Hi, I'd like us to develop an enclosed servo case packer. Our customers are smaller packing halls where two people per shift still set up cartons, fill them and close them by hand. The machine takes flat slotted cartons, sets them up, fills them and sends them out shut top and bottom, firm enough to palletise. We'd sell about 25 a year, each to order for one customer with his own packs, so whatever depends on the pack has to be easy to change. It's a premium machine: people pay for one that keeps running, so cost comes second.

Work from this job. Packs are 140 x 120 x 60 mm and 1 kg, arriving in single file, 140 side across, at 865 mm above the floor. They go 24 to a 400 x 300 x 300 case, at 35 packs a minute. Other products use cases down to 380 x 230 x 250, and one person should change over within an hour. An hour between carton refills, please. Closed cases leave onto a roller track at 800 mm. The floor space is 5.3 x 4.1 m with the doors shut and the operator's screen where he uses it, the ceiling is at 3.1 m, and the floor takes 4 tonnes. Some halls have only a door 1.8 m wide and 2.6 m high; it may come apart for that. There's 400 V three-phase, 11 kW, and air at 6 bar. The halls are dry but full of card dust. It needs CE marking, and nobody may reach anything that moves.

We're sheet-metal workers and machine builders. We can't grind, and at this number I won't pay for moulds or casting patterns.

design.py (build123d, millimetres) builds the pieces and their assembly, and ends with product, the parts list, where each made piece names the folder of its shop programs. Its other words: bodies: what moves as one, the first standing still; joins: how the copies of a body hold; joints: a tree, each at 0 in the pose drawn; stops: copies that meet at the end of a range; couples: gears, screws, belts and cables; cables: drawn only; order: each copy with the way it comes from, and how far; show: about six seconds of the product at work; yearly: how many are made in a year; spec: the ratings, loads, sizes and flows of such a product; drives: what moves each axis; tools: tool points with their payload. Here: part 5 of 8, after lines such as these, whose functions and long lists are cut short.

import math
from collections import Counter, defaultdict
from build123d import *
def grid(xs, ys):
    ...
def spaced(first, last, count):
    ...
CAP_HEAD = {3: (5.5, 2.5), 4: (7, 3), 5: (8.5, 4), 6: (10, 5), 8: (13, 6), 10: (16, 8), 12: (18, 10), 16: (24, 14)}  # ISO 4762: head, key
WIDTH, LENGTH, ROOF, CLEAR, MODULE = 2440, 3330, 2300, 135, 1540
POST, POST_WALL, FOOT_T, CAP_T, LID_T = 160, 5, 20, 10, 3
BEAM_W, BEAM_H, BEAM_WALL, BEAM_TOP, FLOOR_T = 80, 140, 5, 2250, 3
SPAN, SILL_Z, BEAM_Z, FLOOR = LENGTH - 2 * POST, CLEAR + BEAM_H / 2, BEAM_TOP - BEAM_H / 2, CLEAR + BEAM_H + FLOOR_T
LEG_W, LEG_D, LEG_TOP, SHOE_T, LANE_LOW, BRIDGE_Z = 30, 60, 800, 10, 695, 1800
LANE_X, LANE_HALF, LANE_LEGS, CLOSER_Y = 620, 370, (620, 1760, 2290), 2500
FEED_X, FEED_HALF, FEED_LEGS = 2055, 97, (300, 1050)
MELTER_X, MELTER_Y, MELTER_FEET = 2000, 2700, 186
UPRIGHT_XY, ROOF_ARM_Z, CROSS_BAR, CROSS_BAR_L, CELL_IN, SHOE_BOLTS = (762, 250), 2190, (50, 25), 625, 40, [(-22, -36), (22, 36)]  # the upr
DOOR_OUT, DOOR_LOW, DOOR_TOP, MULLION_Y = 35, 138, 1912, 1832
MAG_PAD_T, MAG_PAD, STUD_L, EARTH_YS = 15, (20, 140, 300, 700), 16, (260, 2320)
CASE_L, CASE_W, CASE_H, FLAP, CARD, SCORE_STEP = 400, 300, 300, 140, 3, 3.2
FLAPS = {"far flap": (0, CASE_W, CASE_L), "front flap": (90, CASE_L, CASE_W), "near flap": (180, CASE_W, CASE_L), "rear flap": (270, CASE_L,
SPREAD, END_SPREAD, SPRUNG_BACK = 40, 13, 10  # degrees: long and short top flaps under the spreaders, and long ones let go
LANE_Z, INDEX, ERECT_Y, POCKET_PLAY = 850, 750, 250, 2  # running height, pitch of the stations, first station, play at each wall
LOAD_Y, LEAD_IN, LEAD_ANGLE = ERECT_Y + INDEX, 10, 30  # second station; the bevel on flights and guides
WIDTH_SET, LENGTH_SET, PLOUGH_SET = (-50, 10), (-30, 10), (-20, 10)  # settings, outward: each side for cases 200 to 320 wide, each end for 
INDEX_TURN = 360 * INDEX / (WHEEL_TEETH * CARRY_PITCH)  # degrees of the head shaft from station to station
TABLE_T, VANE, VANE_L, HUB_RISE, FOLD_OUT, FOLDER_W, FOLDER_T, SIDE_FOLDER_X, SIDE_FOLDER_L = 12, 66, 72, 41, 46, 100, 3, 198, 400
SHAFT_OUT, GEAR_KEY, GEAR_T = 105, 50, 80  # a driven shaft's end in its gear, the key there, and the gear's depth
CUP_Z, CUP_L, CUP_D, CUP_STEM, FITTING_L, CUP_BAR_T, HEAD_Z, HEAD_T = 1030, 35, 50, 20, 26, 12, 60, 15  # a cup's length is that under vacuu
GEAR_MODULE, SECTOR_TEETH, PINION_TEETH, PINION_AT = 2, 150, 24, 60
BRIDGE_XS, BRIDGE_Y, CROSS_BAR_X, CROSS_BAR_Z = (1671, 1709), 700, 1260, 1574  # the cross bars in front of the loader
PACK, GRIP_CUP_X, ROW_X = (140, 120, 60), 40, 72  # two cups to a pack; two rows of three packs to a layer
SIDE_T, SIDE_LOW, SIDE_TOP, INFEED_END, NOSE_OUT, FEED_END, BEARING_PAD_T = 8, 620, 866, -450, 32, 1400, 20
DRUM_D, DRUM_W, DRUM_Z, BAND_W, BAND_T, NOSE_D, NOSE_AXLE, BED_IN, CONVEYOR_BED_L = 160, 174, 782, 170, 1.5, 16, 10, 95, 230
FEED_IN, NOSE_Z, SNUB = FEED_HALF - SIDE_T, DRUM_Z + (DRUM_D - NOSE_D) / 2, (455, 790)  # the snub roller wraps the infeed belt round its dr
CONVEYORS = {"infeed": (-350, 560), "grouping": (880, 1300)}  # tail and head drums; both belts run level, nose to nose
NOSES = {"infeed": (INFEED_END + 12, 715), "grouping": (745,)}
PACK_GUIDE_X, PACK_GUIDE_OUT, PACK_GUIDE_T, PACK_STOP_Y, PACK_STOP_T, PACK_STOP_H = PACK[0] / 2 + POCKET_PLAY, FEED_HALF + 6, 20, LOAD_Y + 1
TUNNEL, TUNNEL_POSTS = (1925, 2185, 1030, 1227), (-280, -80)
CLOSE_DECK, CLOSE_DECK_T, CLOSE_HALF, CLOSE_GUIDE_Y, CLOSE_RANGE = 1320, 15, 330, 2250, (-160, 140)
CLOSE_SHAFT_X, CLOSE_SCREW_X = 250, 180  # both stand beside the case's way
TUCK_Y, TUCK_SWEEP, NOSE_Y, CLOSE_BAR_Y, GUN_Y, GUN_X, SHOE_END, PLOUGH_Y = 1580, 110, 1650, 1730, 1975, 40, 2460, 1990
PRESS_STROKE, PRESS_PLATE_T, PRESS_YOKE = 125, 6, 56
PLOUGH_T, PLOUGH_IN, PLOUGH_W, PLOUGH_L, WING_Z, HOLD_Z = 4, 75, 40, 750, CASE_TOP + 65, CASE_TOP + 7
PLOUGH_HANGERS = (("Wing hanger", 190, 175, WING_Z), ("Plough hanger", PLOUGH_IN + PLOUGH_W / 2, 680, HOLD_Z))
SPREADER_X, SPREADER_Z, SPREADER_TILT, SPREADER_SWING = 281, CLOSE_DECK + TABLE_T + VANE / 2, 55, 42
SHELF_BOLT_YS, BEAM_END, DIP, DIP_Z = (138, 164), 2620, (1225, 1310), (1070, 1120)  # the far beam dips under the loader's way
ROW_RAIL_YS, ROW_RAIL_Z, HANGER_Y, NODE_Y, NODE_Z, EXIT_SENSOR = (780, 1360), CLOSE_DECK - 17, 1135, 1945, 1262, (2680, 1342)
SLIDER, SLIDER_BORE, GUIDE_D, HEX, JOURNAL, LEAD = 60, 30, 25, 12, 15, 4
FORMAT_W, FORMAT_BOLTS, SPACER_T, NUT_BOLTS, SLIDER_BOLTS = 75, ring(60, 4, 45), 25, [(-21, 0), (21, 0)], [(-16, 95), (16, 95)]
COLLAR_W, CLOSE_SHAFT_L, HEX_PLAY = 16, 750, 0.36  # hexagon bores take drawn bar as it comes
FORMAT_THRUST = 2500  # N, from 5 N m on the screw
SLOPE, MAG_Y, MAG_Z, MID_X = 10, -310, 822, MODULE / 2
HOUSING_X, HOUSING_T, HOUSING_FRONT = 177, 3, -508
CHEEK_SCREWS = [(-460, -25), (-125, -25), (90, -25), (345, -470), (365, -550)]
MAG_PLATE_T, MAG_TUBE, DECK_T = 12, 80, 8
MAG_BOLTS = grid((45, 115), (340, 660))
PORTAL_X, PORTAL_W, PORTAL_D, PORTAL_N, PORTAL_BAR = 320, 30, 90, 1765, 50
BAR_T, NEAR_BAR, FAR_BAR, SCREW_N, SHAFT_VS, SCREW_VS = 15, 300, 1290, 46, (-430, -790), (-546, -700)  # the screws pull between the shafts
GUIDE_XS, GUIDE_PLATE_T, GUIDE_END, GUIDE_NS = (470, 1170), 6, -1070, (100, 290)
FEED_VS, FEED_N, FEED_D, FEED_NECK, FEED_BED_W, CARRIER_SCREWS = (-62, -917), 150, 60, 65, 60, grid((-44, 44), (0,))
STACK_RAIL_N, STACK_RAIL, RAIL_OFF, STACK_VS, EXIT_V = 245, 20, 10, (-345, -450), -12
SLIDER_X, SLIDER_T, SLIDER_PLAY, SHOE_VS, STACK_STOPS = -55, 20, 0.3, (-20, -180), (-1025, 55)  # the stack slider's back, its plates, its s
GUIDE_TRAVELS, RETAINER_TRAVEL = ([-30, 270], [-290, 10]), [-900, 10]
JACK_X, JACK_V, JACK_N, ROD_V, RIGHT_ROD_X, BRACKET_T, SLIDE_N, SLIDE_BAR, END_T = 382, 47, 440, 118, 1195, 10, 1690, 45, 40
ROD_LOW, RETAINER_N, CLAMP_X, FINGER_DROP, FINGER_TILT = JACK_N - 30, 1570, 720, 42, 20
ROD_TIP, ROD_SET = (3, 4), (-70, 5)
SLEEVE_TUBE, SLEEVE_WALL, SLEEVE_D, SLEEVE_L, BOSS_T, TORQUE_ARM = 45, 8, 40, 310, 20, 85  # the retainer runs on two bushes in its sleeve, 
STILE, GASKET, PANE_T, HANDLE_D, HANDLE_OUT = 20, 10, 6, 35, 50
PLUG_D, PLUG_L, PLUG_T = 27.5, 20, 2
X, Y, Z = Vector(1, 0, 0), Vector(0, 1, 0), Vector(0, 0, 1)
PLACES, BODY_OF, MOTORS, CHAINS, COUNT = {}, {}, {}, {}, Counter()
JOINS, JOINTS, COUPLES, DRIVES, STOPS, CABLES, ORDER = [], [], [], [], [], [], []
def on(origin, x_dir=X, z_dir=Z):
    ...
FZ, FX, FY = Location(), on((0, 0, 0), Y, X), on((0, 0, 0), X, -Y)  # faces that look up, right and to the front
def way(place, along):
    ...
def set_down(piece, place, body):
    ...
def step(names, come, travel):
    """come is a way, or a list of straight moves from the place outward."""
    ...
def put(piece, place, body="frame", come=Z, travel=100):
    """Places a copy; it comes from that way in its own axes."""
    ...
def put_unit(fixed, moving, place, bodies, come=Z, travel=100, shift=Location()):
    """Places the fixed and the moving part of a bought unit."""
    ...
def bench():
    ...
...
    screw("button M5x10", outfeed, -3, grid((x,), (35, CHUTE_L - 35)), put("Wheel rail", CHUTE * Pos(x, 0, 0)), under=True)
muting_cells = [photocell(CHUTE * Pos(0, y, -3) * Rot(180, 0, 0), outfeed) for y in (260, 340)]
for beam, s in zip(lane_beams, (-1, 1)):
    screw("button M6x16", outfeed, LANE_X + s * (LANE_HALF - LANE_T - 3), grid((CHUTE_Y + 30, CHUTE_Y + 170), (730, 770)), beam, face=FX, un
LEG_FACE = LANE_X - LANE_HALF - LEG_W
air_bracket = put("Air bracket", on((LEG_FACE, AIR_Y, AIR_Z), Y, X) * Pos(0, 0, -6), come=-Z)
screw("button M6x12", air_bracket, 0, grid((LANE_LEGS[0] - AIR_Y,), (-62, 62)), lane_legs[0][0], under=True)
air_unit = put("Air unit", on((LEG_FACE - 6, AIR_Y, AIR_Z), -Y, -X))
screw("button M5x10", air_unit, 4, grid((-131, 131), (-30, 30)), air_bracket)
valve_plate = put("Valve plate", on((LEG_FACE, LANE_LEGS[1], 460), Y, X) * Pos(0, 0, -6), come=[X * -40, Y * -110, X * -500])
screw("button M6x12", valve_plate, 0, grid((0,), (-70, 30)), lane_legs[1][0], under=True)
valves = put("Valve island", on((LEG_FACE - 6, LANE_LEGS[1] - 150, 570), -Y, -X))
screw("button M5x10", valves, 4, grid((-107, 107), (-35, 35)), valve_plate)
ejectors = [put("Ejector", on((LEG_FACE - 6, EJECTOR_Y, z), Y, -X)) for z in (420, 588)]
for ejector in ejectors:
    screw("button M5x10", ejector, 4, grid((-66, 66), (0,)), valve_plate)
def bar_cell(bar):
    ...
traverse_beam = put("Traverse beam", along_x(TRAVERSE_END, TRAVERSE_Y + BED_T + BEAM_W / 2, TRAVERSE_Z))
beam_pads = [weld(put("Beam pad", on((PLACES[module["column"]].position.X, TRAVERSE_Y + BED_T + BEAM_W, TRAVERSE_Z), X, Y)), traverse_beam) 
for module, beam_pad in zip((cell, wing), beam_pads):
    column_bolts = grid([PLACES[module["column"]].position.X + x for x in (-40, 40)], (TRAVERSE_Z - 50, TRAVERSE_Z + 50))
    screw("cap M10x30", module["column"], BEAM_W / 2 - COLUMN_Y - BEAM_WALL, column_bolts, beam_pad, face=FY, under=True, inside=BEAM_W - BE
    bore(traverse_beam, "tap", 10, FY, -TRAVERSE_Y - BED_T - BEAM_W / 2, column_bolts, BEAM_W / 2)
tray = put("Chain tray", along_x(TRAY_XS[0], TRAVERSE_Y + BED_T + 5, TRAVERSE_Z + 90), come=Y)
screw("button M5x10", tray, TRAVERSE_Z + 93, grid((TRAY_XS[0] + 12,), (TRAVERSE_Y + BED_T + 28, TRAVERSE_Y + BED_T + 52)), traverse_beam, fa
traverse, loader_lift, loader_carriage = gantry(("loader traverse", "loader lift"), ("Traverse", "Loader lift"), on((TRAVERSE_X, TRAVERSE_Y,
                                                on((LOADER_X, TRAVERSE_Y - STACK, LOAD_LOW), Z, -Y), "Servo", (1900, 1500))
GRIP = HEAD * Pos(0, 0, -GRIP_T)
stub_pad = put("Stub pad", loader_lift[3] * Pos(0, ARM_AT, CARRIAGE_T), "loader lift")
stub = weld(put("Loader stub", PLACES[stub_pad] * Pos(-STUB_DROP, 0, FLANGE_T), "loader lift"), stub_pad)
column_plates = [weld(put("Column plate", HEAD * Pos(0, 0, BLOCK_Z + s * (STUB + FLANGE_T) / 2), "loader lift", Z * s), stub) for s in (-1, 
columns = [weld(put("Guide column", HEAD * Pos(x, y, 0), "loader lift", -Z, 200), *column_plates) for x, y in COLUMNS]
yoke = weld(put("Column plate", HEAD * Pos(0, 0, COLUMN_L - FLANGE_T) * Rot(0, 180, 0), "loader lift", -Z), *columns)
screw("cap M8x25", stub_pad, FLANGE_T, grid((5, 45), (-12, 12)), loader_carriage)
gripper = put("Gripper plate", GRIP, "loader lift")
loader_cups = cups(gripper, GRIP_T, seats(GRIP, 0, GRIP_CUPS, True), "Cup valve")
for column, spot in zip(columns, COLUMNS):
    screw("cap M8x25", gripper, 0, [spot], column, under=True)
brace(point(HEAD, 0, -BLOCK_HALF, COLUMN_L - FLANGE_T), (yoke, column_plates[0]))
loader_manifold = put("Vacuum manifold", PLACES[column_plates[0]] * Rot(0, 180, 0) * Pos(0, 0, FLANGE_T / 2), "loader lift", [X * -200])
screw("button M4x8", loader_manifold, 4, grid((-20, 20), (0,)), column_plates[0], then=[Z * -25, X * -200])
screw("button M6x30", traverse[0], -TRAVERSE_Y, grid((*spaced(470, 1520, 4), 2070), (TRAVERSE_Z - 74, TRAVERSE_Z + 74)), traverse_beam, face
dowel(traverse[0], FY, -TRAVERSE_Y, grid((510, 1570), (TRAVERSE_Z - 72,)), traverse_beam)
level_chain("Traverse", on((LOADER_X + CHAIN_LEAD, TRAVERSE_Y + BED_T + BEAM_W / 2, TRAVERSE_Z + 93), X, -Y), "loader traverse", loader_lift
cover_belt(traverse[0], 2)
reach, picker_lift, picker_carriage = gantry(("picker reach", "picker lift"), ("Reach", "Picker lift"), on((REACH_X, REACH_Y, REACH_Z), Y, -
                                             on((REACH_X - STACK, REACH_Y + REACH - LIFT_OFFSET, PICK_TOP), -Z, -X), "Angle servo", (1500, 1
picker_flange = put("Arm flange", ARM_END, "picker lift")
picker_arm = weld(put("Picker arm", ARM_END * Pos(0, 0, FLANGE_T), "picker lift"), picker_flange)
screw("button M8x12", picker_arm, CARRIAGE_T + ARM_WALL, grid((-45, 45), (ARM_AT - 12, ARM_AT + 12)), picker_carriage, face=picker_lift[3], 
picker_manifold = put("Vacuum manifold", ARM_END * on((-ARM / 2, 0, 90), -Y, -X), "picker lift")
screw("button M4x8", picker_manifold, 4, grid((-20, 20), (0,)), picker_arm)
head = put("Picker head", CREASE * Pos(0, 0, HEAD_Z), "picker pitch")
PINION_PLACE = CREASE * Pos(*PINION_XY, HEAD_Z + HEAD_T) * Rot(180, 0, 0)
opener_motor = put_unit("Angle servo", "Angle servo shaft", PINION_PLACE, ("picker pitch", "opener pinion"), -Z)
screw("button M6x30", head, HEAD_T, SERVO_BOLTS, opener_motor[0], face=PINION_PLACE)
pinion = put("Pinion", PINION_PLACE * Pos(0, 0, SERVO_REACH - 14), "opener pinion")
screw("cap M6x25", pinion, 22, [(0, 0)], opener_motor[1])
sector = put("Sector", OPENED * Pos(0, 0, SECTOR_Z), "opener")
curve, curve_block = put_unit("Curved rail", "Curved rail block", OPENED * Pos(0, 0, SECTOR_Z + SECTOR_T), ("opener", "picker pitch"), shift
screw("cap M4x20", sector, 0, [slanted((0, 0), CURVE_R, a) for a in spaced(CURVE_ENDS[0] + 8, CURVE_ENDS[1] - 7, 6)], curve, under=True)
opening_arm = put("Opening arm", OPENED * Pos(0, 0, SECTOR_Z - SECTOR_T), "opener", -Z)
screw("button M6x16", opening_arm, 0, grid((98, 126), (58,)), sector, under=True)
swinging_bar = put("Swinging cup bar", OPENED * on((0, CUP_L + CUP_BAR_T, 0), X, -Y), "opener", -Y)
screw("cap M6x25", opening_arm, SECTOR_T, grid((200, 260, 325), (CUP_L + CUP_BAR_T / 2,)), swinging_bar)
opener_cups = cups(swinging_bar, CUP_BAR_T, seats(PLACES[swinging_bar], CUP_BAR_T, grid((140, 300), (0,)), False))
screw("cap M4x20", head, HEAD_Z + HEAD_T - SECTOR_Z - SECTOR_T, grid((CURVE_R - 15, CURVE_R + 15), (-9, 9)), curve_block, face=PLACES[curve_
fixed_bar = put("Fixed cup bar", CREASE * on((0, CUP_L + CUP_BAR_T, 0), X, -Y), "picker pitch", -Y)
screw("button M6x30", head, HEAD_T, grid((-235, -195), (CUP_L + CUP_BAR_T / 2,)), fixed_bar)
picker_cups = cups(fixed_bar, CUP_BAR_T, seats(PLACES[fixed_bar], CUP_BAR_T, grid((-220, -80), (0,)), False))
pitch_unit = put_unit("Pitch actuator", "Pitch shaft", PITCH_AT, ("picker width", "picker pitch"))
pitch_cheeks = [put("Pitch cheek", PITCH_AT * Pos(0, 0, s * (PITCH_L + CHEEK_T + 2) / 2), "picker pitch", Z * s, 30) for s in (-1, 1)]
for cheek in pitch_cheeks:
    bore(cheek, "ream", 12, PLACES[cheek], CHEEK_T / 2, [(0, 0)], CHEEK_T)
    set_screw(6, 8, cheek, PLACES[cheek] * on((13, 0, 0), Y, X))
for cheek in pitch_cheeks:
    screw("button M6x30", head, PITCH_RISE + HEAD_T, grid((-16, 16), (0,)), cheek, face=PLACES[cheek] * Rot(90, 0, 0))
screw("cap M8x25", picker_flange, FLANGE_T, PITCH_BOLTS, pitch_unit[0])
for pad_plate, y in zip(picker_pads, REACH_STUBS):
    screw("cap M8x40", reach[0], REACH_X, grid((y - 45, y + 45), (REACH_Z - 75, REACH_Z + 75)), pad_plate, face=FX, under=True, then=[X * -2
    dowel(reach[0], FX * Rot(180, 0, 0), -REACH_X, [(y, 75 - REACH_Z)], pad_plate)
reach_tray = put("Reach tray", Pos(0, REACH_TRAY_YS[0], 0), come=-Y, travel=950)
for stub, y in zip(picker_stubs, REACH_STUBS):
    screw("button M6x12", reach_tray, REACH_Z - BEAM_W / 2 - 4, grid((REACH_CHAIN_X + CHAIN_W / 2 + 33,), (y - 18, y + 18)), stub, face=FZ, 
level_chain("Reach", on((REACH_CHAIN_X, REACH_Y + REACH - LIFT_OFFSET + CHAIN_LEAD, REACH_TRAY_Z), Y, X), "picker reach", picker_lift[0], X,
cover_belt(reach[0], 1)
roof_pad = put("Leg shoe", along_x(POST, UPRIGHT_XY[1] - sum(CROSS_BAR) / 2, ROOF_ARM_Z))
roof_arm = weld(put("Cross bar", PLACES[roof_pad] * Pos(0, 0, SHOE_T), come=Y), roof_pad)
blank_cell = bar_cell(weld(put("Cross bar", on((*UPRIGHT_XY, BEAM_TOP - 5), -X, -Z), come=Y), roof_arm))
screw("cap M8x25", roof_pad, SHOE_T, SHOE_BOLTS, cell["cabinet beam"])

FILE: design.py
joint("opener pinion", "hinge", "picker pitch", PINION_PLACE, -Z)
COUPLES.append({"follows": "opener pinion", "drive": "opener", "ratio": -SECTOR_TEETH / PINION_TEETH, "between": [pinion, sector]})
drive("opener", opener_motor, 65, 130, 180, True)

# ---- What the machine works on: a case in each pocket, and a group of packs on the gripper's cups ----
CASES = [Pos(LANE_X, ERECT_Y + k * INDEX, LANE_Z) for k in range(3)]
for k, name in enumerate(LIFTED_OUT):  # each lies between two flights
    joint(name, "slide", f"flight {2 * k + 1}", CASES[k], Z, range=[0, LIFTED_OUT[name]], lifts_off=True, comes_out=True, after=CLEAR_OF_FLAPS)
LEANS = {"opened": (0, 0), "spread": (SPREAD, END_SPREAD), "tucked": (SPRUNG_BACK, -90)}  # of the long and the short top flaps, outward
for (case, leans), place, way_in in zip(LEANS.items(), CASES, ([Z * 220, Y * -800], [Z * 180, X * -1000], [Z * 180, Y * 2000])):
    card = [set_down("Opened case" if case == "opened" else "Spread case", place, case + " case")]
    for flap, (turn, out, width) in FLAPS.items():
        name, short = f"{case} {flap}", width < out
        crease, lean = place * Rot(0, 0, turn) * Pos(out / 2 - CARD, 0, CASE_H - SCORE_STEP * short), leans[short]
        card.append(set_down("End flap" if short else "Long flap", crease * Rot(0, lean, 0), name if lean >= 0 else case + " case"))
        if lean >= 0:  # the crease bends under spreaders, tucker, shoe and ploughs
            joint(name, "hinge", case + " case", crease, -Y, range=[lean - (END_SPREAD if short else SPREAD), lean + 90], flexes=card[-1], holds_by="load", after=CLEAR_OF_FLAPS)
        if case == "opened" and not short:
            crease = place * Rot(0, 0, turn) * Pos(out / 2 - CARD, 0, CARD) * Rot(180, 0, 0)
            card.append(set_down("Long flap", crease, "bottom " + flap))
            joint("bottom " + flap, "hinge", "opened case", crease, -Y, range=[0, 90], flexes=card[-1], holds_by="load", after={**CLEAR_OF_FLAPS, **ON_WHEELS, **dict.fromkeys(SIDE_FOLDERS, 90), **dict.fromkeys(TRANSPORTS, INDEX_TURN)})
    step(card, way_in, 0)
CLOSED = Pos(LANE_X, CLOSER_Y, LANE_Z)
card = [set_down("Spread case", CLOSED, "closed case")]
card += [set_down("End flap" if width < out else "Long flap", CLOSED * Rot(0, 0, turn) * Pos(out / 2 - CARD, 0, CASE_H - SCORE_STEP * (width < out)) * Rot(0, -90, 0), "closed case") for turn, out, width in FLAPS.values()]
step(card, [Z * 180, Y * 1200], 0)
joint("closed case", "slide", "frame", CLOSED, Y, range=[0, 900], loose=True, after=ON_WHEELS | {"flight 7.slide": 0, "flight 7.turn": 0})  # it leaves by the outfeed
put("Product group", GRIP * Pos(0, 0, -CUP_L - PACK[2]), "loader lift", [Z * -30, X * -500, Y * -1400])

BRIDGE, BAR_Y = Pos(sum(BRIDGE_XS) / 2, BRIDGE_Y, FLOOR) * Rot(0, 0, 90), BRIDGE_Y - 15 - CROSS_BAR[0] / 2
bench()
bridge_foot = put("Leg shoe", BRIDGE)
bridge_columns = [weld(put("Tie rod", Pos(x, BRIDGE_Y, FLOOR + SHOE_T)), bridge_foot) for x in BRIDGE_XS]
cross_bars = [weld(put("Cross bar", along_x(x, BAR_Y, z), come=-X), *bridge_columns) for x, z in ((CROSS_BAR_X, CROSS_BAR_Z), (FEED_X + CELL_IN - CROSS_BAR_L, CROSS_BAR_Z - 62))]
product_cell = bar_cell(cross_bars[1])
lift_in("cross bars", [Z * 30, X * 1300])
screw("cap M8x25", bridge_foot, SHOE_T, SHOE_BOLTS, wing["floor"], bridge_sill)


# ---- Infeed and grouping belts, on one pair of sides: the infeed meters three packs at a time onto the faster grouping belt ----
bench()
conveyor_beds, drums, nose_axles = [], {}, []
for name, (tail_y, head_y) in CONVEYORS.items():
    conveyor_beds += [put("Conveyor bed", Pos(FEED_X - FEED_IN, y, DRUM_Z + DRUM_D / 2 - 15)) for y in range(tail_y + BED_IN, head_y - BED_IN, CONVEYOR_BED_L + 15)]
    axle, idler = put_unit("Idler axle", "Idler drum", along_x(FEED_X, tail_y, DRUM_Z), ("frame", name + " tail"), -Y)
    bench()
    shaft = put("Drum shaft", on((FEED_X + FEED_HALF + SHAFT_OUT, head_y, DRUM_Z), -Y, -X), name)
    drums[name] = (axle, idler, shaft, wheel_on_shaft("Drive drum", on((FEED_X, head_y, DRUM_Z), -Y, -X), name, 0))
    lift_in(name + " drum", -Z, 200)
    rollers = {name + " tail": idler}
    for k, spot in enumerate([(y, NOSE_Z) for y in NOSES[name]] + [SNUB] * (name == "infeed")):
        body = name + (" snub" if spot == SNUB else f" nose {k + 1}")
        nose_axle, rollers[body] = put_unit("Nose axle", "Nose roller", along_x(FEED_X, *spot), ("frame", body), travel=200)
        nose_axles.append(nose_axle)
    belt = thread_on(name.capitalize() + " belt", along_x(FEED_X - BAND_W / 2, 0, 0), "frame")
    for body, roller in rollers.items():
        joint(body, "hinge", "frame", PLACES[roller], -Z)
        COUPLES.append({"follows": body, "drive": name, "between": [roller, drums[name][3]], "belt": belt, **({"crossed": True} if "snub" in body else {})})
bench()
near_side = put("Near conveyor side", along_x(FEED_X - FEED_HALF, 0, 0))
bearing_pads = {name: weld(put("Bearing pad", on((FEED_X - FEED_HALF, head_y, DRUM_Z), Y, -X)), near_side) for name, (_, head_y) in CONVEYORS.items()}
bottom_guard = weld(put("Bottom guard", Pos(FEED_X - FEED_IN, 0, SIDE_LOW), come=X), near_side)
lift_in("near conveyor side", -X, 200)
conveyor_sides = [near_side, put("Far conveyor side", along_x(FEED_X + FEED_IN, 0, 0), travel=160)]
screw("button M5x16", conveyor_sides[1], FEED_X + FEED_HALF, grid(spaced(INFEED_END + NOSE_OUT + 38, -40, 3), (SIDE_LOW + 5,)), bottom_guard, face=FX)
for side, s in zip(conveyor_sides, (-1, 1)):
    outside = FEED_X + s * FEED_HALF
    for copy in nose_axles:
        screw("hex M5x16", side, outside, [tuple(PLACES[copy].position)[1:]], copy, face=FX, under=s < 0)
    for name, (tail_y, head_y) in CONVEYORS.items():
        screw("cap M10x30", side, outside, [(tail_y, DRUM_Z)], drums[name][0], face=FX, under=s < 0)
    for bed in conveyor_beds:
        screw("button M6x16", side, outside, grid([PLACES[bed].position.Y + y for y in (35, CONVEYOR_BED_L - 30)], (DRUM_Z + DRUM_D / 2 - 7.5,)), bed, face=FX, under=s < 0)
for name, (_, head_y) in CONVEYORS.items():
    flange_bearing(PLACES[bearing_pads[name]] * Pos(0, 0, BEARING_PAD_T), name, bearing_pads[name])
    bevel_gearmotor(name, on((FEED_X + FEED_HALF, head_y, DRUM_Z), -Y, -X), conveyor_sides[1], drums[name][2], 85, 720)
pack_stop = put("Pack stop", on((FEED_X, PACK_STOP_Y + PACK_STOP_T, SIDE_TOP), X, -Y), come=Y)
for side, s in zip(conveyor_sides, (-1, 1)):
    edge = FEED_X + s * (FEED_IN + SIDE_T / 2)
    pack_guide = put("Pack guide", on((FEED_X, 0, SIDE_TOP + PACK_GUIDE_T / 2), X * s, Z * s), come=Z * s)
    screw("cap M5x30", pack_guide, SIDE_TOP + PACK_GUIDE_T, grid((edge,), spaced(230, PACK_STOP_Y - 80, 4)), side, face=FZ, washer=True)
    screw("cap M5x50", pack_stop, SIDE_TOP + PACK_STOP_H, [(edge, PACK_STOP_Y + PACK_STOP_T / 2)], side, face=FZ)
group_cell = photocell(on((FEED_X, PACK_STOP_Y + PACK_STOP_T, SIDE_TOP + PACK_STOP_H / 2), X, Y), pack_stop)
lift_in("conveyors", [Z * 420, Y * -1700])
for k, (side, s) in enumerate(zip(conveyor_sides, (-1, 1))):
    for legs, y in zip(feed_legs, FEED_LEGS):
        screw("cap M8x40", legs[k], FEED_X + s * (FEED_HALF + LEG_W), grid((y - 14, y + 14), (715, 780)), side, face=FX, under=s < 0)
pane_clips = []
for holder, x, z in ((wing["front"][1][0], WIDTH - POST, 420), (wing["front"][1][0], WIDTH - POST, 1150), (near_side, FEED_X - FEED_HALF, 680)):
    pane_clips.append(put("Pane clip", Pos(x, 0, z), come=-Y))
    screw("button M5x10", pane_clips[-1], x - 3, [(25, z)], holder, face=FX, under=True, then=[X * -50, Y * -600])
infeed_pane = put("Infeed pane", FY, travel=500)
for clip in pane_clips:
    screw("button M5x16", infeed_pane, PANE_T, [(PLACES[clip].position.X - 35, PLACES[clip].position.Z)], clip, washer=True)
tunnel_posts = []
for side, s, skin in zip(conveyor_sides, (-1, 1), (TUNNEL[0] + 3, TUNNEL[1] - 3)):
    inside = FEED_X + s * FEED_HALF
    posts = [put("Tunnel post", Pos((inside + skin) / 2, y, 760), come=X * s) for y in TUNNEL_POSTS]
    guide = put("Infeed guide", along_x(inside - 1.5 - 1.5 * s, 0, 0), come=Y)
    for post, y in zip(posts, TUNNEL_POSTS):
        screw("cap M6x40", post, skin, grid((y,), (778, 812)), side, face=FX, under=s < 0)
        screw("button M6x12", guide, inside - 3 * s, grid((y,), (920, 990)), post, face=FX, under=s > 0)
    tunnel_posts.append(posts)
tunnel = put("Tunnel", Pos(FEED_X, -PANE_T - 2, 0))
for posts, s, skin in zip(tunnel_posts, (-1, 1), TUNNEL[:2]):
    for post, y in zip(posts, TUNNEL_POSTS):
        screw("button M6x12", tunnel, skin, [(y, 1062)], post, face=FX, under=s < 0)
melter = put("Melter", Pos(MELTER_X, MELTER_Y, FLOOR + SHOE_T), come=[Z * 20, Y * 1000])
for pad, s in zip(melter_pads, (-1, 1)):
    screw("button M8x12", melter, 4, grid((s * MELTER_FEET,), (-120, 250)), pad)


# ---- The closer: a head whose height is set by a screw, with tucker, shoe, glue guns, ploughs and press, in that order ----
def format_drive(name, place, shaft, *supports):
    """Place is the middle of its worm head; it is pushed onto the shaft's hexagon, and its supports lie toward +z."""
    unit = put_unit("Format drive", "Format hollow shaft", place, ("frame", name), -Z, 90)
    screw("cap M6x110", unit[0], -FORMAT_W / 2, FORMAT_BOLTS, *supports, under=True)
    retain(unit[1], shaft)
    return unit


def torque_arm(place, holder):
    """It lies between a drive and its spacer; place is on the holder's face, with x along the arm."""
    for z in (RAIL_OFF, BOSS_T):
        put("Spacer sleeve", place * Pos(TORQUE_ARM, 0, -z), come=-Z, travel=120)
    arm = put("Torque arm", place * Pos(0, 0, -SPACER_T), come=-Z, travel=120)
    screw("cap M6x40", arm, 0, [(TORQUE_ARM, 0)], holder, under=True)
    return arm


def retain(hollow_shaft, shaft):
    screw("button M5x16", hollow_shaft, -FORMAT_W / 2 - 6, [(0, 0)], shaft, under=True)


def stop_collar(place, come, travel):
    collar = put("Stop collar", place, come=come, travel=travel)
    set_screw(8, 8, collar, place * on((0, GUIDE_D / 2 + 8, COLLAR_W / 2), X, Y))
    return collar


def screw_axis(name, base, place, travel, lead, nut, unit):
    joint(name, "slide", base, place, range=travel)
    joint(name + " screw", "hinge", base, place)
    COUPLES.append({"follows": name + " screw", "drive": name, "ratio": -360 / LEAD, "between": [lead, nut], "unit": True})
    drive(name, unit, FORMAT_THRUST, 2 * FORMAT_THRUST, 10)


def bushed(block_copy, place, come=Z):
    return join("press", put("Guide bush", place, BODY_OF[block_copy], come), block_copy)


CLOSER = Pos(LANE_X, CLOSE_GUIDE_Y, CLOSE_DECK)
CLOSER_TOP = Pos(LANE_X + CLOSE_SCREW_X, CLOSE_GUIDE_Y, BRIDGE_Z + 15) * Rot(180, 0, 0)
bench()
bridge = put("Closer bridge", Pos(LANE_X, CLOSER_Y, BRIDGE_Z))
closer_posts = [weld(put("Closer post", Pos(LANE_X + s * (LANE_HALF + LEG_W / 2), CLOSER_Y, LANE_LOW), come=-Z), bridge) for s in (-1, 1)]
bore(bridge, "ream", 20, FZ, BRIDGE_Z + 15, [(LANE_X + CLOSE_SCREW_X, CLOSE_GUIDE_Y)], 15)
join("press", put("Journal bush", CLOSER_TOP, travel=30), bridge)
bench()
deck = put("Closer deck", CLOSER, "closer")
closer_blocks = [put("Slider block", CLOSER * Pos(x, 0, CLOSE_DECK_T), "closer") for x in (-CLOSE_SHAFT_X, CLOSE_SCREW_X, CLOSE_SHAFT_X)]
for copy in closer_blocks:
    screw("cap M8x80", copy, SLIDER, SLIDER_BOLTS, deck)
closer_shafts = []
for copy in closer_blocks[::2]:
    bushed(copy, PLACES[copy])
    lower = put("Slider block", PLACES[copy] * Pos(0, 0, -CLOSE_DECK_T) * Rot(180, 0, 0), "closer")
    screw("cap M8x80", lower, SLIDER, SLIDER_BOLTS, deck)
    bushed(lower, PLACES[lower])
    closer_shafts.append(put("Closer shaft", PLACES[copy] * Pos(0, 0, BRIDGE_Z - CLOSE_SHAFT_L - CLOSE_DECK - CLOSE_DECK_T)))
stop_collar(PLACES[closer_blocks[0]] * Pos(0, 0, SLIDER + CLOSE_RANGE[1]), Z, 300)

stop_collar(PLACES[closer_blocks[0]] * Pos(0, 0, CLOSE_RANGE[0] - CLOSE_DECK_T - SLIDER - COLLAR_W), -Z, 70)
NUT_SEAT = PLACES[closer_blocks[1]] * Pos(0, 0, SLIDER) * Rot(180, 0, 0)
closer_nut, closer_screw = put_unit("Lead nut", "Closer screw", NUT_SEAT, ("closer", "closer screw"), -Z, 260, Pos(0, 0, NUT_SEAT.position.Z - BRIDGE_Z - 10 - FORMAT_W))
screw("cap M5x20", closer_nut, -10, NUT_BOLTS, closer_blocks[1], under=True)
closer_beams = [put("Near closer beam", along_y(LANE_X - CLOSE_HALF + 10, 770, CLOSE_DECK - 45), "closer", Y), put("Far closer beam", along_x(LANE_X + CLOSE_HALF - 20, 0, 0), "closer")]
# The guns stand past the third station, so that one index glues, ploughs and brings the case to the press
closer_bars = {y: put("Closer bar", along_x(LANE_X - CLOSE_HALF, y, CLOSE_DECK + 10), "closer", Y) for y in (CLOSE_BAR_Y, GUN_Y)}
for beam, s in zip(closer_beams, (-1, 1)):
    screw("cap M8x40", deck, CLOSE_DECK_T, grid((s * (CLOSE_HALF - 10),), (-20, 140, 300)), beam)
    for y, bar in closer_bars.items():
        screw("cap M8x40", bar, CLOSE_DECK + 20, grid((LANE_X + s * (CLOSE_HALF - 10),), (y - 15, y + 15)), beam, face=FZ)
shield = put("Closer shield", along_x(LANE_X - CLOSE_HALF - 3, 0, 0), "closer", -Z)
screw("button M5x16", shield, 0, grid((CLOSER_Y - 70, CLOSER_Y + 40), (1265,)), closer_beams[0], under=True)
BEAM_FACE = LANE_X - CLOSE_HALF
row_rail = put("Row rail", along_x(BEAM_FACE - 8, 0, 0), "closer", -Z)
screw("cap M6x25", row_rail, 0, grid((ROW_RAIL_YS[0] + 20, ROW_RAIL_YS[1] - 20), (ROW_RAIL_Z,)), closer_beams[0], under=True)
case_cell = photocell(on((BEAM_FACE - 8, HANGER_Y, 1192), -Y, -X), row_rail)
closer_node = put("Closer node", on((BEAM_FACE, NODE_Y, NODE_Z), -Y, -X), "closer")
screw("button M6x16", closer_node, 6, grid((-136, -60), (-14, 14)), closer_beams[0])
shoe = put("Flap shoe", along_x(LANE_X - 5, NOSE_Y, 0), "closer", -Y, 200)
for y, bar in closer_bars.items():
    screw("cap M5x30", bar, CLOSE_DECK + 20, grid((LANE_X,), (y - 20, y + 20)), shoe, face=FZ)
glue_guns = []
for s, piece in ((-1, "Near plough"), (1, "Far plough")):
    hangers = [put(name, Pos(LANE_X + s * x, PLOUGH_Y + y, z + PLOUGH_T), piece.lower(), -Z, 200) for name, x, y, z in PLOUGH_HANGERS]
    blade = put(piece, Pos(LANE_X, PLOUGH_Y, 0), piece.lower(), -Z, 200)
    for hanger in hangers:
        screw("cap M10x30", deck, CLOSE_DECK + CLOSE_DECK_T - PLACES[hanger].position.Z, [(0, 0)], hanger, face=PLACES[hanger])
        screw("button M5x16", blade, -PLOUGH_T, grid((0,), (-13, 13)), hanger, face=PLACES[hanger], under=True)
    setting(piece.lower(), "closer", Pos(*tuple(PLACES[hangers[0]].position)[:2], CLOSE_DECK), X * s, PLOUGH_SET, (hangers[0], deck))
    glue_guns.append(insulate("Glue gun", closer_bars[GUN_Y], 20, Pos(LANE_X + s * GUN_X, GUN_Y, CLOSE_DECK)))
bench()
shelf = put("Tucker shelf", Pos(LANE_X + 2, TUCK_Y, CLOSE_DECK + 20), "closer")
seat_vane(folder("tucker", on((LANE_X + FOLDER_W / 2, TUCK_Y, CLOSE_DECK + 20 + TABLE_T + VANE / 2), -Y, -X), (*VANE_UNIT, "Tucker arm"), "closer", [0, TUCK_SWEEP])[0], shelf, TABLE_T)
lift_in("tucker shelf", Z, 100)
screw("button M6x30", shelf, TABLE_T, grid((60, 115), (CLOSE_BAR_Y - TUCK_Y,)), closer_bars[CLOSE_BAR_Y])
PRESS_AT = Pos(LANE_X, CLOSER_Y, CLOSE_DECK + CLOSE_DECK_T)
press = put_unit("Press cylinder", "Press rods", PRESS_AT, ("closer", "press"))
screw("cap M6x25", press[0], 12, grid((-66, 66), (-25, 25)), deck)
press_plate = put("Press plate", PRESS_AT * Pos(0, 0, -PRESS_YOKE - PRESS_PLATE_T), "press", -Z, 160)
screw("button M5x16", press_plate, 0, grid((0,), (-13, 13)), press[1], under=True)
joint("press", "slide", "closer", PRESS_AT, -Z, range=[0, PRESS_STROKE])
drive("press", press, 400, 480, 300)
lift_in("closer head", [Z * -100, Y * -600])
for shaft, post, s in zip(closer_shafts, closer_posts, (-1, 1)):
    screw("cap M10x30", bridge, BRIDGE_Z + 15, [tuple(PLACES[shaft].position)[:2]], shaft, face=FZ)
    middle = BRIDGE_Z - CLOSE_SHAFT_L - 7.5
    steady = put("Shaft steady", Pos(LANE_X, CLOSE_GUIDE_Y, middle) * Rot(0, 90 - 90 * s, 0) * Pos(0, 0, -7.5), come=[Z * -400])
    screw("cap M10x30", steady, -15, [(0, 0)], shaft, face=PLACES[shaft], under=True)
    screw("cap M6x40", post, LANE_X + s * (LANE_HALF + LEG_W), grid((CLOSER_Y - 15, CLOSER_Y + 15), (middle,)), steady, face=FX, under=s < 0)
closer_drive = format_drive("closer screw", CLOSER_TOP * Pos(0, 0, -FORMAT_W / 2), closer_screw, bridge)
lift_in("closer", [Z * 110, Y * 200, Z * 55, Y * 2500])
for post, beam, s in zip(closer_posts, lane_beams, (-1, 1)):
    screw("hex M8x50", post, LANE_X + s * (LANE_HALF + LEG_W), grid((CLOSER_Y - 14, CLOSER_Y + 14), (715, 780)), beam, face=FX, under=s < 0, then=[X * 150, Y * 1200] * (s > 0))
screw_axis("closer", "frame", NUT_SEAT * Rot(180, 0, 0), list(CLOSE_RANGE), closer_screw, closer_nut, closer_drive)
sensor_arm = put("Sensor arm", along_x(LEG_FACE - 6, 0, EXIT_SENSOR[1]), come=-Z)
screw("button M5x16", sensor_arm, 0, grid((CLOSER_Y - 14, CLOSER_Y + 14), (0,)), closer_posts[0], under=True)
flap_cell = photocell(on((LEG_FACE - 6, *EXIT_SENSOR), Y, -X), sensor_arm)  # it sees an open flap
for (name, turn), beam in zip(SPREADERS.items(), closer_beams):  # both ride on the closer, and so follow the case's height
    side, body = Pos(LANE_X, LOAD_Y, 0) * Rot(0, 0, turn), name + " width"
    bench()
    shelf = put("Spreader shelf", side * Pos(0, 0, CLOSE_DECK), body)
    place = side * on((-SPREADER_X, FOLDER_W / 2, SPREADER_Z), X, -Y) * Rot(0, 0, -SPREADER_TILT)
    seat_vane(folder(name, place, (*VANE_UNIT, "Flap holder"), body, [-SPREADER_SWING, 0], turn=SPREADER_TILT)[0], shelf, TABLE_T)
    lift_in(name + " shelf", [Z * 150, Y * 30, X * -1200] if not turn else [Z * 150, X * 330, Z * -100, Y * -1400])
    screw("cap M8x25", shelf, TABLE_T, grid((10 - CLOSE_HALF,), SHELF_BOLT_YS), beam)
    setting(body, "closer", PLACES[shelf] * Pos(10 - CLOSE_HALF, SHELF_BOLT_YS[0], 0), -X, WIDTH_SET, (shelf, beam), after=CLEAR_OF_FLAPS)


# ---- The magazine ----
MAG = Pos(0, MAG_Y, MAG_Z) * Rot(-SLOPE, 0, 0)
MAG_X, MAG_V = MAG * FX, MAG * FY
INNER_X = HOUSING_X + HOUSING_T
for post, s in zip(cell["front"], (-1, 1)):
    infill = put("Infill", Pos(MID_X + s * (MID_X - POST), 0, 1420) * Rot(0, 90 + 90 * s, 0) * Pos(0, 0, -620), come=-Y, travel=200)
    screw("button M5x10", infill, MID_X + s * (MID_X - POST - 2), grid((POST / 2,), (900, 1420, 1940)), post[0], face=FX, under=s > 0)
bench()
bench()
tubes = [put("Magazine tube", MAG * along_x(INNER_X + MAG_PLATE_T, v, n), come=Y) for v, n in ((45, -MAG_TUBE / 2), (-440, -MAG_TUBE / 2), (-445, -440), (290, -515))]
mag_sides = [weld(put("Magazine side", MAG * along_x(x, 0, 0), come=Z * s), *tubes) for s, x in ((-1, INNER_X), (1, MODULE - INNER_X - MAG_PLATE_T))]
weld(put("Magazine back", MAG * on((0, 290 - MAG_TUBE / 2, 0), X, -Y)), tubes[3], *mag_sides)
mag_deck = weld(put("Deck", MAG), *tubes[:2])
portal_legs = [weld(put(piece, MAG * Pos(x, PORTAL_D / 2, DECK_T)), mag_deck) for piece, x in (("Left portal leg", PORTAL_X + PORTAL_W / 2), ("Right portal leg", MODULE - PORTAL_X - PORTAL_W / 2))]
portal_bar = weld(put("Portal bar", MAG * along_x(PORTAL_X + 3, PORTAL_D / 2, PORTAL_N + PORTAL_BAR / 2), come=Y), *portal_legs)
for x, s in ((PORTAL_X, -1), (MODULE - PORTAL_X - 3, 1)):
    weld(put("Portal cap", MAG * along_x(x, 0, PORTAL_N), come=Z * s), portal_bar)
rod_brackets = [[weld(put(piece, MAG * Pos(0, 0, n), come=Y), leg) for n in (ROD_LOW - BRACKET_T, PORTAL_N - BRACKET_T)] for piece, leg in zip(("Jack bracket", "Right rod bracket"), portal_legs)]
lift_in("magazine frame", Z)
housing = put("Housing", MAG, come=-Y, travel=950)
for side, s in zip(mag_sides, (-1, 1)):
    screw("hex M6x12", housing, MID_X + s * (MID_X - HOUSING_X), CHEEK_SCREWS, side, face=MAG_X, under=s < 0)
near_bar = put("Side bar", MAG * along_x(NEAR_BAR, 0, 0))
screw("cap M8x25", mag_deck, 0, grid((NEAR_BAR + BAR_T / 2,), (-800, -620, -100)), near_bar, under=True)
guide_shafts = [put("Guide shaft", MAG * along_x(NEAR_BAR + BAR_T, v, SCREW_N), come=Y) for v in SHAFT_VS]
for v in SCREW_VS:
    bore(near_bar, "ream", 20, MAG_X, NEAR_BAR + BAR_T, [(v, SCREW_N)], BAR_T)
    join("press", put("Journal bush", MAG * along_x(NEAR_BAR, v, SCREW_N), travel=30), near_bar)
for shaft, v in zip(guide_shafts, SHAFT_VS):
    screw("cap M10x30", near_bar, 0, [(v, SCREW_N)], shaft, under=True)

def side_guide(name, s, x, screw_v, stack_v, travel):
    """A guide with its feed belt, exit guide and stack plate; s is the way into the stack."""
    def at(v, n, inward=0):
        return MAG * on((x + s * inward, v, n), Y * s, X * s)

    title, out, stack = name.split()[0].capitalize(), -GUIDE_PLATE_T, name.replace("guide", "stack plate")
    block_x = x + s * out - SLIDER * (s > 0)
    stop_collar(MAG * along_x(block_x + travel[0] - COLLAR_W, SHAFT_VS[0], SCREW_N), Z, 1000)
    bench()
    bench()
    plate = put(title + " guide", MAG * along_x(x - GUIDE_PLATE_T * (s > 0), 0, 0), name)
    gusset = weld(put("Guide gusset", MAG * on((x + s * out, GUIDE_END + GUIDE_PLATE_T * (s < 0), 0), -X * s, Y * s), name, X), plate)
    lift_in(name + " plate", Z)
    bed = put("Belt bed", MAG * along_y(x + s * FEED_BED_W / 2, FEED_VS[1] + 65, FEED_N), name, X * s)
    blocks = [put("Slider block", at(v, SCREW_N, out - SLIDER), name, -Z) for v in (*SHAFT_VS, screw_v)]
    for copy in blocks:
        screw("cap M8x80", copy, 0, SLIDER_BOLTS, plate, bed, under=True)
    for copy in blocks[:2]:
        bushed(copy, PLACES[copy])
    lead = set_down("Width screw", MAG * along_x(NEAR_BAR - FORMAT_W - SPACER_T + 5, screw_v, SCREW_N), name + " screw")
    nut = set_down("Lead nut", PLACES[blocks[2]], name)
    step([nut, lead], X * -s, 1200)
    screw("cap M5x20", nut, -10, NUT_BOLTS, blocks[2], under=True)
    feed = None
    if s > 0:
        neck = put("Feed neck", at(FEED_VS[0], FEED_N, out - FEED_NECK), name, -Z)
        feed = put_unit("Feed drive", "Feed hollow shaft", at(FEED_VS[0], FEED_N, out - FEED_NECK - FORMAT_W / 2) * Rot(0, 0, -90), (name, "blank feed"), -Z, 90, Rot(0, 0, 90))
        screw("cap M6x110", plate, 0, FORMAT_BOLTS, neck, feed[0], face=at(FEED_VS[0], FEED_N))
    bodies = ("blank feed" if s > 0 else "far feed", title.lower() + " feed tail")
    pulleys = []
    for v, body in zip(FEED_VS, bodies):
        carrier, pulley = put_unit("Feed carrier", "Feed pulley", at(v, FEED_N), (name, body))
        screw("hex M6x12", plate, out, CARRIER_SCREWS, carrier, face=PLACES[carrier], under=True)
        joint(body, "hinge", name, MAG * along_x(x + s * 30, v, FEED_N), -Z)
        pulleys.append(pulley)
    belt = thread_on("Feed belt", MAG * on((x + s * 31.5 + 22.5, FEED_VS[1], FEED_N), Y, -X), name)
    COUPLES.append({"follows": bodies[1], "drive": bodies[0], "between": pulleys[::-1], "belt": belt})
    cover = put("Belt cover", at(sum(FEED_VS) / 2, FEED_N, FEED_BED_W) * Rot(0, 0, 90 - 90 * s), name)
    screw("button M5x10", cover, 2, grid((-260, 0, 260), (0,)), bed)
    rail_seats = [at(v, STACK_RAIL_N) for v in (-1000, -820, -640, -260)]
    step([set_down("Spacer sleeve", seat * Pos(0, 0, out - RAIL_OFF), name) for seat in rail_seats], X * -s, 20)
    bench()
    rail = put("Stack rail", MAG * along_y(x + s * (out - RAIL_OFF - STACK_RAIL / 2), GUIDE_END + 30, STACK_RAIL_N), name)
    bench()
    slider, *shoes = [put(piece, MAG * on((x + s * out, stack_v + v + SLIDER_T * (s > 0), 0), X * s, Y * -s), stack, Y) for piece, v in zip(("Stack slider", "Slider shoe", "Slider shoe"), (0, *SHOE_VS))]
    tie = put("Slider tie", MAG * along_x(x + s * (out + SLIDER_X - 3), stack_v, STACK_RAIL_N), stack, Z * -s)
    for copy, v in zip((slider, *shoes), (0, *SHOE_VS)):
        screw("button M5x16", tie, -3 * s, grid((v + SLIDER_T / 2,), (-20, 20)), copy, under=s > 0)
    lift_in(name + " slider", way(MAG, Y), 520)
    lever = screw_in("Clamp lever", MAG * on((x + s * (out - RAIL_OFF - STACK_RAIL / 2), stack_v + SLIDER_T / 2, STACK_RAIL_N - 30), -Y, -Z), 8, 20, slider)  # its tip bears on the rail
    for seat in seats(MAG, STACK_RAIL_N + STACK_RAIL / 2, grid((PLACES[rail].position.X,), (STACK_STOPS[0], stack_v + STACK_STOPS[1])), False):  # their heads stop the slider
        screw_in("Cap screw M5x20", seat, 5, 20, rail)
    setting(stack, name, PLACES[lever] * Pos(0, 0, -30), -X, (STACK_STOPS[0] + CAP_HEAD[5][0] / 2 - stack_v - SHOE_VS[1], STACK_STOPS[1] - CAP_HEAD[5][0] / 2 - SLIDER_T), (lever, rail))
    lift_in(name + " rail", [X * -s * 5, way(MAG, Z) * 200])
    for seat in rail_seats:
        screw("button M6x30", plate, 0, [(0, 0)], rail, face=seat)
    exit_guide = put(title + " exit guide", MAG * Pos(x + s * out, 0, 0), name, X * -s)
    screw("button M5x10", exit_guide, out - 3, grid((-35, 35), (0,)), plate, face=at(-80, 265), under=True)
    for n in (320, 635):
        finger = put("Retaining finger", MAG * on((x, EXIT_V + (s > 0), n), X * s, Y * -s), name, Z * -s)
        screw("button M4x8", finger, 0 if s > 0 else 1, grid((-42, -24), (0,)), exit_guide, under=s > 0)
    if s > 0:
        strip = put("Guide strip", MAG * along_x(x + out - 3 - 4, 0, 0), name, -Z)
        screw("button M5x10", strip, 0, grid((-45,), (310, 480, 660)), exit_guide, under=True)
        bed_box = put("Bed box", MAG * Pos(x + out, 0, 0), name, -Y)
        screw("button M5x10", bed_box, 3 - GUIDE_END, grid((x + out - 12, x + out - 36), (114,)), gusset, face=MAG_V)
    else:
        for n in spaced(540, 900, 4):
            screw_in("Edge button", at(EXIT_V - 22, n, out), 5, 4, exit_guide)
        bore(exit_guide, "plain", 9, at(-70, 700, out), 0, [(0, 0)], 3)
    bench()
    stack_plate = put(title + " stack plate", MAG * Pos(x + s * out, stack_v - 2, 0), stack)
    grip = put("Grip", MAG * on((x + s * (out - 30), stack_v - 2, 505), X, -Y), stack)
    screw("button M6x12", stack_plate, -2, grid((0,), (-75, 75)), grip, face=PLACES[grip], under=True)
    lift_in(name + " stack plate", way(MAG, -Y), 80)
    screw("button M6x12", stack_plate, 2 - stack_v, grid((x + s * (out - 30),), (335, 380)), slider, face=MAG_V)
    lift_in(name, X, 1300)
    stop_collar(MAG * along_x(block_x + SLIDER + travel[1], SHAFT_VS[0], SCREW_N), Z, 700)
    return lead, nut, feed, pulleys[0], exit_guide, cover, bed


guides = [side_guide(*guide) for guide in zip(("near guide", "far guide"), (1, -1), GUIDE_XS, SCREW_VS, STACK_VS, GUIDE_TRAVELS)]
bench()
far_bar = put("Side bar", MAG * along_x(FAR_BAR, 0, 0))
for v in SCREW_VS:
    bore(far_bar, "ream", 20, MAG_X, FAR_BAR + BAR_T, [(v, SCREW_N)], BAR_T)
    join("press", put("Journal bush", MAG * on((FAR_BAR + BAR_T, v, SCREW_N), Y, -X), travel=30), far_bar)
lift_in("far side bar", X, 100)
screw("cap M8x25", mag_deck, 0, grid((FAR_BAR + BAR_T / 2,), (-800, -620, -100)), far_bar, under=True)
for shaft, v in zip(guide_shafts, SHAFT_VS):
    screw("cap M10x30", far_bar, BAR_T, [(v, SCREW_N)], shaft)
width_drives = []
for name, v, (lead, nut, *_), travel in zip(("near guide", "far guide"), SCREW_VS, guides, GUIDE_TRAVELS):
    spacer = put("Drive spacer", MAG * along_x(NEAR_BAR - BOSS_T, v, SCREW_N), come=-Z, travel=120)
    arm = torque_arm(MAG * along_x(NEAR_BAR, v, SCREW_N) * Rot(0, 0, 150), near_bar)
    width_drives.append(format_drive(name + " screw", MAG * along_x(NEAR_BAR - SPACER_T - FORMAT_W / 2, v, SCREW_N), lead, arm, spacer, near_bar))
    screw_axis(name, "frame", MAG * along_x(PLACES[nut].position.X, v, SCREW_N), travel, lead, nut, width_drives[-1])
FEED_X0 = GUIDE_XS[0] - GUIDE_PLATE_T - FEED_NECK - FORMAT_W + 5
feed_shaft = put("Feed shaft", MAG * along_x(FEED_X0, FEED_VS[0], FEED_N), "blank feed", travel=950)
COUPLES.append({"follows": "far feed", "drive": "blank feed", "ratio": 1, "between": [guides[1][3], feed_shaft]})
retain(guides[0][2][1], feed_shaft)
set_screw(6, 8, guides[0][3], PLACES[guides[0][3]] * on((0, HEX / 2 + 8, 67), X, Y))
drive("blank feed", guides[0][2], 30, 40, 95)
stack_cells = []
for (*_, exit_guide, cover, bed), x, s, spot in zip(guides, GUIDE_XS, (1, -1), ((-122, 330), (-70, 460))):
    ledge = put("Stack ledge", MAG * along_x(x + s * (FEED_BED_W + 5), 0, 0), BODY_OF[bed], Y)
    screw("button M5x16", ledge, 3 * s, grid((-185, -145), (FEED_N,)), cover, bed, under=s < 0)
    stack_cells.append(photocell(MAG * on((x - s * (GUIDE_PLATE_T + 3), *spot), Z * s, X * -s), exit_guide))

# The top retainer
JACK_AT = MAG * Pos(JACK_X, JACK_V, JACK_N)
bore(portal_legs[0], "plain", 20, MAG_X, PORTAL_X + PORTAL_W, [(JACK_V, JACK_N)], PORTAL_W)
bench()
slide_ends = [put(piece, MAG * Pos(0, 0, SLIDE_N - END_T), "retainer") for piece in ("Left slide end", "Right slide end")]
slide_bar = put("Slide bar", MAG * along_x(420, JACK_V, SLIDE_N + SLIDE_BAR / 2), "retainer", Y)
for end, xs in zip(slide_ends, ((432, 456), (1128, 1164))):
    screw("button M6x16", slide_bar, SLIDE_N + 4, grid(xs, (JACK_V,)), end, face=MAG, inside=SLIDE_BAR - 4)
RODS = ((JACK_X, ROD_V), (RIGHT_ROD_X, ROD_V), (RIGHT_ROD_X, ROD_V + 45))
SLEEVE_AT = MAG * Pos(*RODS[0], SLIDE_N - END_T + SLIDER - SLEEVE_L)
sleeve = join("press", put("Slide sleeve", SLEEVE_AT, "retainer", -Z, 80), slide_ends[0])
for z, come in ((0, -Z), (SLEEVE_L - SLIDER, Z)):
    bushed(sleeve, SLEEVE_AT * Pos(0, 0, z), come)
for x, v in RODS[1:]:
    join("press", put("Floating bush", MAG * Pos(x, v, SLIDE_N - END_T / 2), "retainer"), slide_ends[1])
portal_rods = [put("Portal rod", MAG * Pos(x, v, ROD_LOW), come=-Z, travel=400) for x, v in RODS]
stop_collar(SLEEVE_AT * Pos(0, 0, SLEEVE_L + RETAINER_TRAVEL[1]), Z, 60)
stop_collar(SLEEVE_AT * Pos(0, 0, RETAINER_TRAVEL[0] - COLLAR_W), -Z, 400)
jack = [set_down("Jack case", JACK_AT, "frame"), set_down("Jack input", MAG * along_x(JACK_X - 30, JACK_V, JACK_N), "retainer input"),
        set_down("Jack screw", JACK_AT, "retainer screw"), set_down("Jack nut", MAG * Pos(JACK_X, JACK_V, SLIDE_N - END_T) * Rot(0, 0, 90), "retainer")]
step(jack, way(MAG, -Z), 150)
screw("cap M5x20", jack[3], -10, NUT_BOLTS, slide_ends[0], under=True)
for x in (640, 940):
    finger_block = put("Finger block", MAG * along_x(x - 30, JACK_V, SLIDE_N), "retainer", -Y)
    screw("button M6x16", slide_bar, SLIDE_N + 4, grid((x + 2, x + 20), (JACK_V + 5,)), finger_block, face=MAG, inside=SLIDE_BAR - 4)
    bench()
    finger = put("Top finger", MAG * Pos(x - 15, JACK_V, SLIDE_N - FINGER_DROP) * Rot(-FINGER_TILT, 0, 0), "retainer")
    cheek = weld(put("Finger cheek", PLACES[finger] * along_x(-18, 0, 0), "retainer", -Z), finger)
    lift_in(f"top finger {COUNT['Top finger']}", -X, 70)
    screw_in("Clamp lever", MAG * on((x - 33, JACK_V + 4, SLIDE_N - 22), Y, -X), 8, 20, cheek, finger_block)
clamp_plates = [put(piece, MAG * Pos(CLAMP_X, JACK_V, n), "retainer", come) for piece, n, come in (("Upper clamp plate", SLIDE_N + SLIDE_BAR, Z), ("Lower clamp plate", SLIDE_N - 15, -Z))]
screw("cap M6x65", clamp_plates[0], 10, grid((-35, 35), (-30, 30)), clamp_plates[1])
ROD_FOOT = MAG * Pos(CLAMP_X - 20, ROD_V, RETAINER_N)
retainer_rod = put("Retainer rod", ROD_FOOT, "retainer rod", travel=200)
rod_lever = screw_in("Clamp lever", MAG * on((CLAMP_X - 20, ROD_V + 35, SLIDE_N - 7.5), X, Y), 8, 20, clamp_plates[1])  # its tip bears on the rod
for n, s in ((SLIDE_N + SLIDE_BAR + 10 - ROD_SET[0], 1), (SLIDE_N - 15 - ROD_SET[1], -1)):  # their heads stop the rod
    screw_in("Cap screw M5x20", ROD_FOOT * on((0, 15, n + s * CAP_HEAD[5][0] / 2 - RETAINER_N), X, Y), 5, 20, retainer_rod)
setting("retainer rod", "retainer", ROD_FOOT * Pos(0, 0, SLIDE_N - RETAINER_N), Z, ROD_SET, (rod_lever, retainer_rod))
retainer_arm = put("Retainer arm", ROD_FOOT * along_y(0, 15 - ROD_V, -20), "retainer rod", Y)
screw("hex M8x50", retainer_arm, -40, [(0, 0)], retainer_rod, face=ROD_FOOT, under=True)
pad_plate = put("Pad plate", ROD_FOOT * on((0, 15 - ROD_V, -20), X, -Y), "retainer rod")
screw("cap M5x20", pad_plate, 10, grid((-12, 12), (-10,)), retainer_arm)
for x in (-5, 140):
    screw_in("Retainer pad", PLACES[pad_plate] * Pos(x, 28, 10), 8, 10, pad_plate)
top_cell = put("Stack sensor", ROD_FOOT * Pos(0, 46, 0), "retainer rod", -X, 60)
screw("hex M5x16", top_cell, 5, grid((0,), (-16, 16)), retainer_arm, then=[X * -80])
lift_in("retainer", way(MAG, Y), 400)
for (x, v), copy, k in zip(RODS, portal_rods, (0, 1, 1)):
    screw("cap M8x25", rod_brackets[k][0], ROD_LOW - BRACKET_T, [(x, v)], copy, face=MAG, under=True)
    screw("cap M8x25", rod_brackets[k][1], PORTAL_N, [(x, v)], copy, face=MAG)
screw("cap M6x25", rod_brackets[0][0], ROD_LOW - BRACKET_T, grid((JACK_X - 16, JACK_X + 16), (JACK_V - 16, JACK_V + 16)), jack[0], face=MAG, under=True)
for leg, x, s in zip(portal_legs, (PORTAL_X, MODULE - PORTAL_X), (-1, 1)):
    guard = put("Portal guard", MAG * along_x(x - 3 + 3 * s, 0, 0), come=Z * s)
    screw("button M5x16", guard, x + 6 * s, grid((68,), (560, 900, 1200)), leg, face=MAG_X, under=s < 0, washer=True)
screw("button M5x10", put("Portal strip", MAG_V, come=[way(MAG_V, Z) * 5, X * -150]), 3, grid((PORTAL_X + PORTAL_W / 2,), (330, 620, 860)), portal_legs[0])  # it covers the jack
jack_shaft = put("Jack shaft", MAG * along_x(PORTAL_X - SPACER_T - FORMAT_W + 5, JACK_V, JACK_N), "retainer input", -Z, 200)
spacer = put("Drive spacer", MAG * along_x(PORTAL_X - BOSS_T, JACK_V, JACK_N), come=-Z, travel=120)
arm = torque_arm(MAG * along_x(PORTAL_X, JACK_V, JACK_N) * Rot(0, 0, -90), portal_legs[0])
retainer_drive = format_drive("retainer input", MAG * along_x(PORTAL_X - SPACER_T - FORMAT_W / 2, JACK_V, JACK_N) * Rot(0, 0, 180), jack_shaft, arm, spacer, portal_legs[0])
screw_axis("retainer", "frame", JACK_AT, RETAINER_TRAVEL, jack[2], jack[3], retainer_drive)
joint("retainer input", "hinge", "frame", MAG * along_x(PORTAL_X, JACK_V, JACK_N))
COUPLES.append({"follows": "retainer input", "drive": "retainer screw", "ratio": 1, "between": [jack[1], jack[2]], "unit": True})
packings = [put("Packing", along_x(x, 0, 0), come=Z * s) for s, x in ((-1, POST + MAG_PAD_T), (1, MODULE - INNER_X))]
lift_in("magazine", -Y, 800)
for side, packing, pad, s in zip(mag_sides, packings, mag_pads, (-1, 1)):
    screw("cap M12x30", side, MID_X + s * (MID_X - INNER_X - MAG_PLATE_T), MAG_BOLTS, packing, pad, face=FX, under=s > 0, then=[X * -s * 50, Y * 350, X * -1500])


# ---- Doors ----
def door_frame(name, tube_piece, x, y, top, leaf_piece, place):
    """Hinge tube, plugs and leaf, welded."""
    tube = put(tube_piece, Pos(x, y, DOOR_LOW), name)
    plugs = [weld(put("Hinge plug", seat, name), tube) for seat in (Pos(x, y, DOOR_LOW - PLUG_T) * Rot(180, 0, 0), Pos(x, y, top + PLUG_T))]
    return weld(put(leaf_piece, place, name, X), tube), plugs


def hang_door(name, plugs, place, axis, swing, switch_seat, sill):
    for plug in plugs:
        screw_in("Pivot screw", PLACES[plug], 10, 14, plug)
    joint(name, "hinge", "frame", place, axis, range=[0, swing])
    STOPS.append({"joint": name, "at": 0, "between": [switch_seat, sill]})


def door_switch(seat, sill):
    switch = put("Door switch", seat)
    screw("cap M5x30", switch, 24, grid((-28, 28), (0,)), sill, sunk=True)
    bore(sill, "plain", 12, seat, 0, [(0, 0)], BEAM_WALL)
    return switch


def handle(piece, name, place, x, ys, d, backs):
    bar = put(piece, place * along_y(x, (ys[0] + ys[-1]) / 2, -(HANDLE_OUT - HANDLE_D / 2 + d / 2)), name, Y)
    for y, (standoff, back, t) in zip(ys, backs):
        post = put(standoff, place * Pos(x, y, HANDLE_D / 2 - HANDLE_OUT), name, X)
        screw("cap M5x50", back, t, [(x, y)], post, bar, face=place, washer=t > 3)


def grommet(wall, seat):
    bore(wall, "plain", 25, seat, 0, [(0, 0)], BEAM_WALL)
    join("press", put("Grommet 25", seat, BODY_OF[wall], travel=15), wall)


def buttons(holder, face, spots):
    for piece, x, y in spots:
        join("press", put(piece, face * Pos(x, y, 0), BODY_OF[holder], travel=40), holder)


SWINGS = {"door": (194, 152, 152, 244), "rear door": (195, 152, 152, 200)}
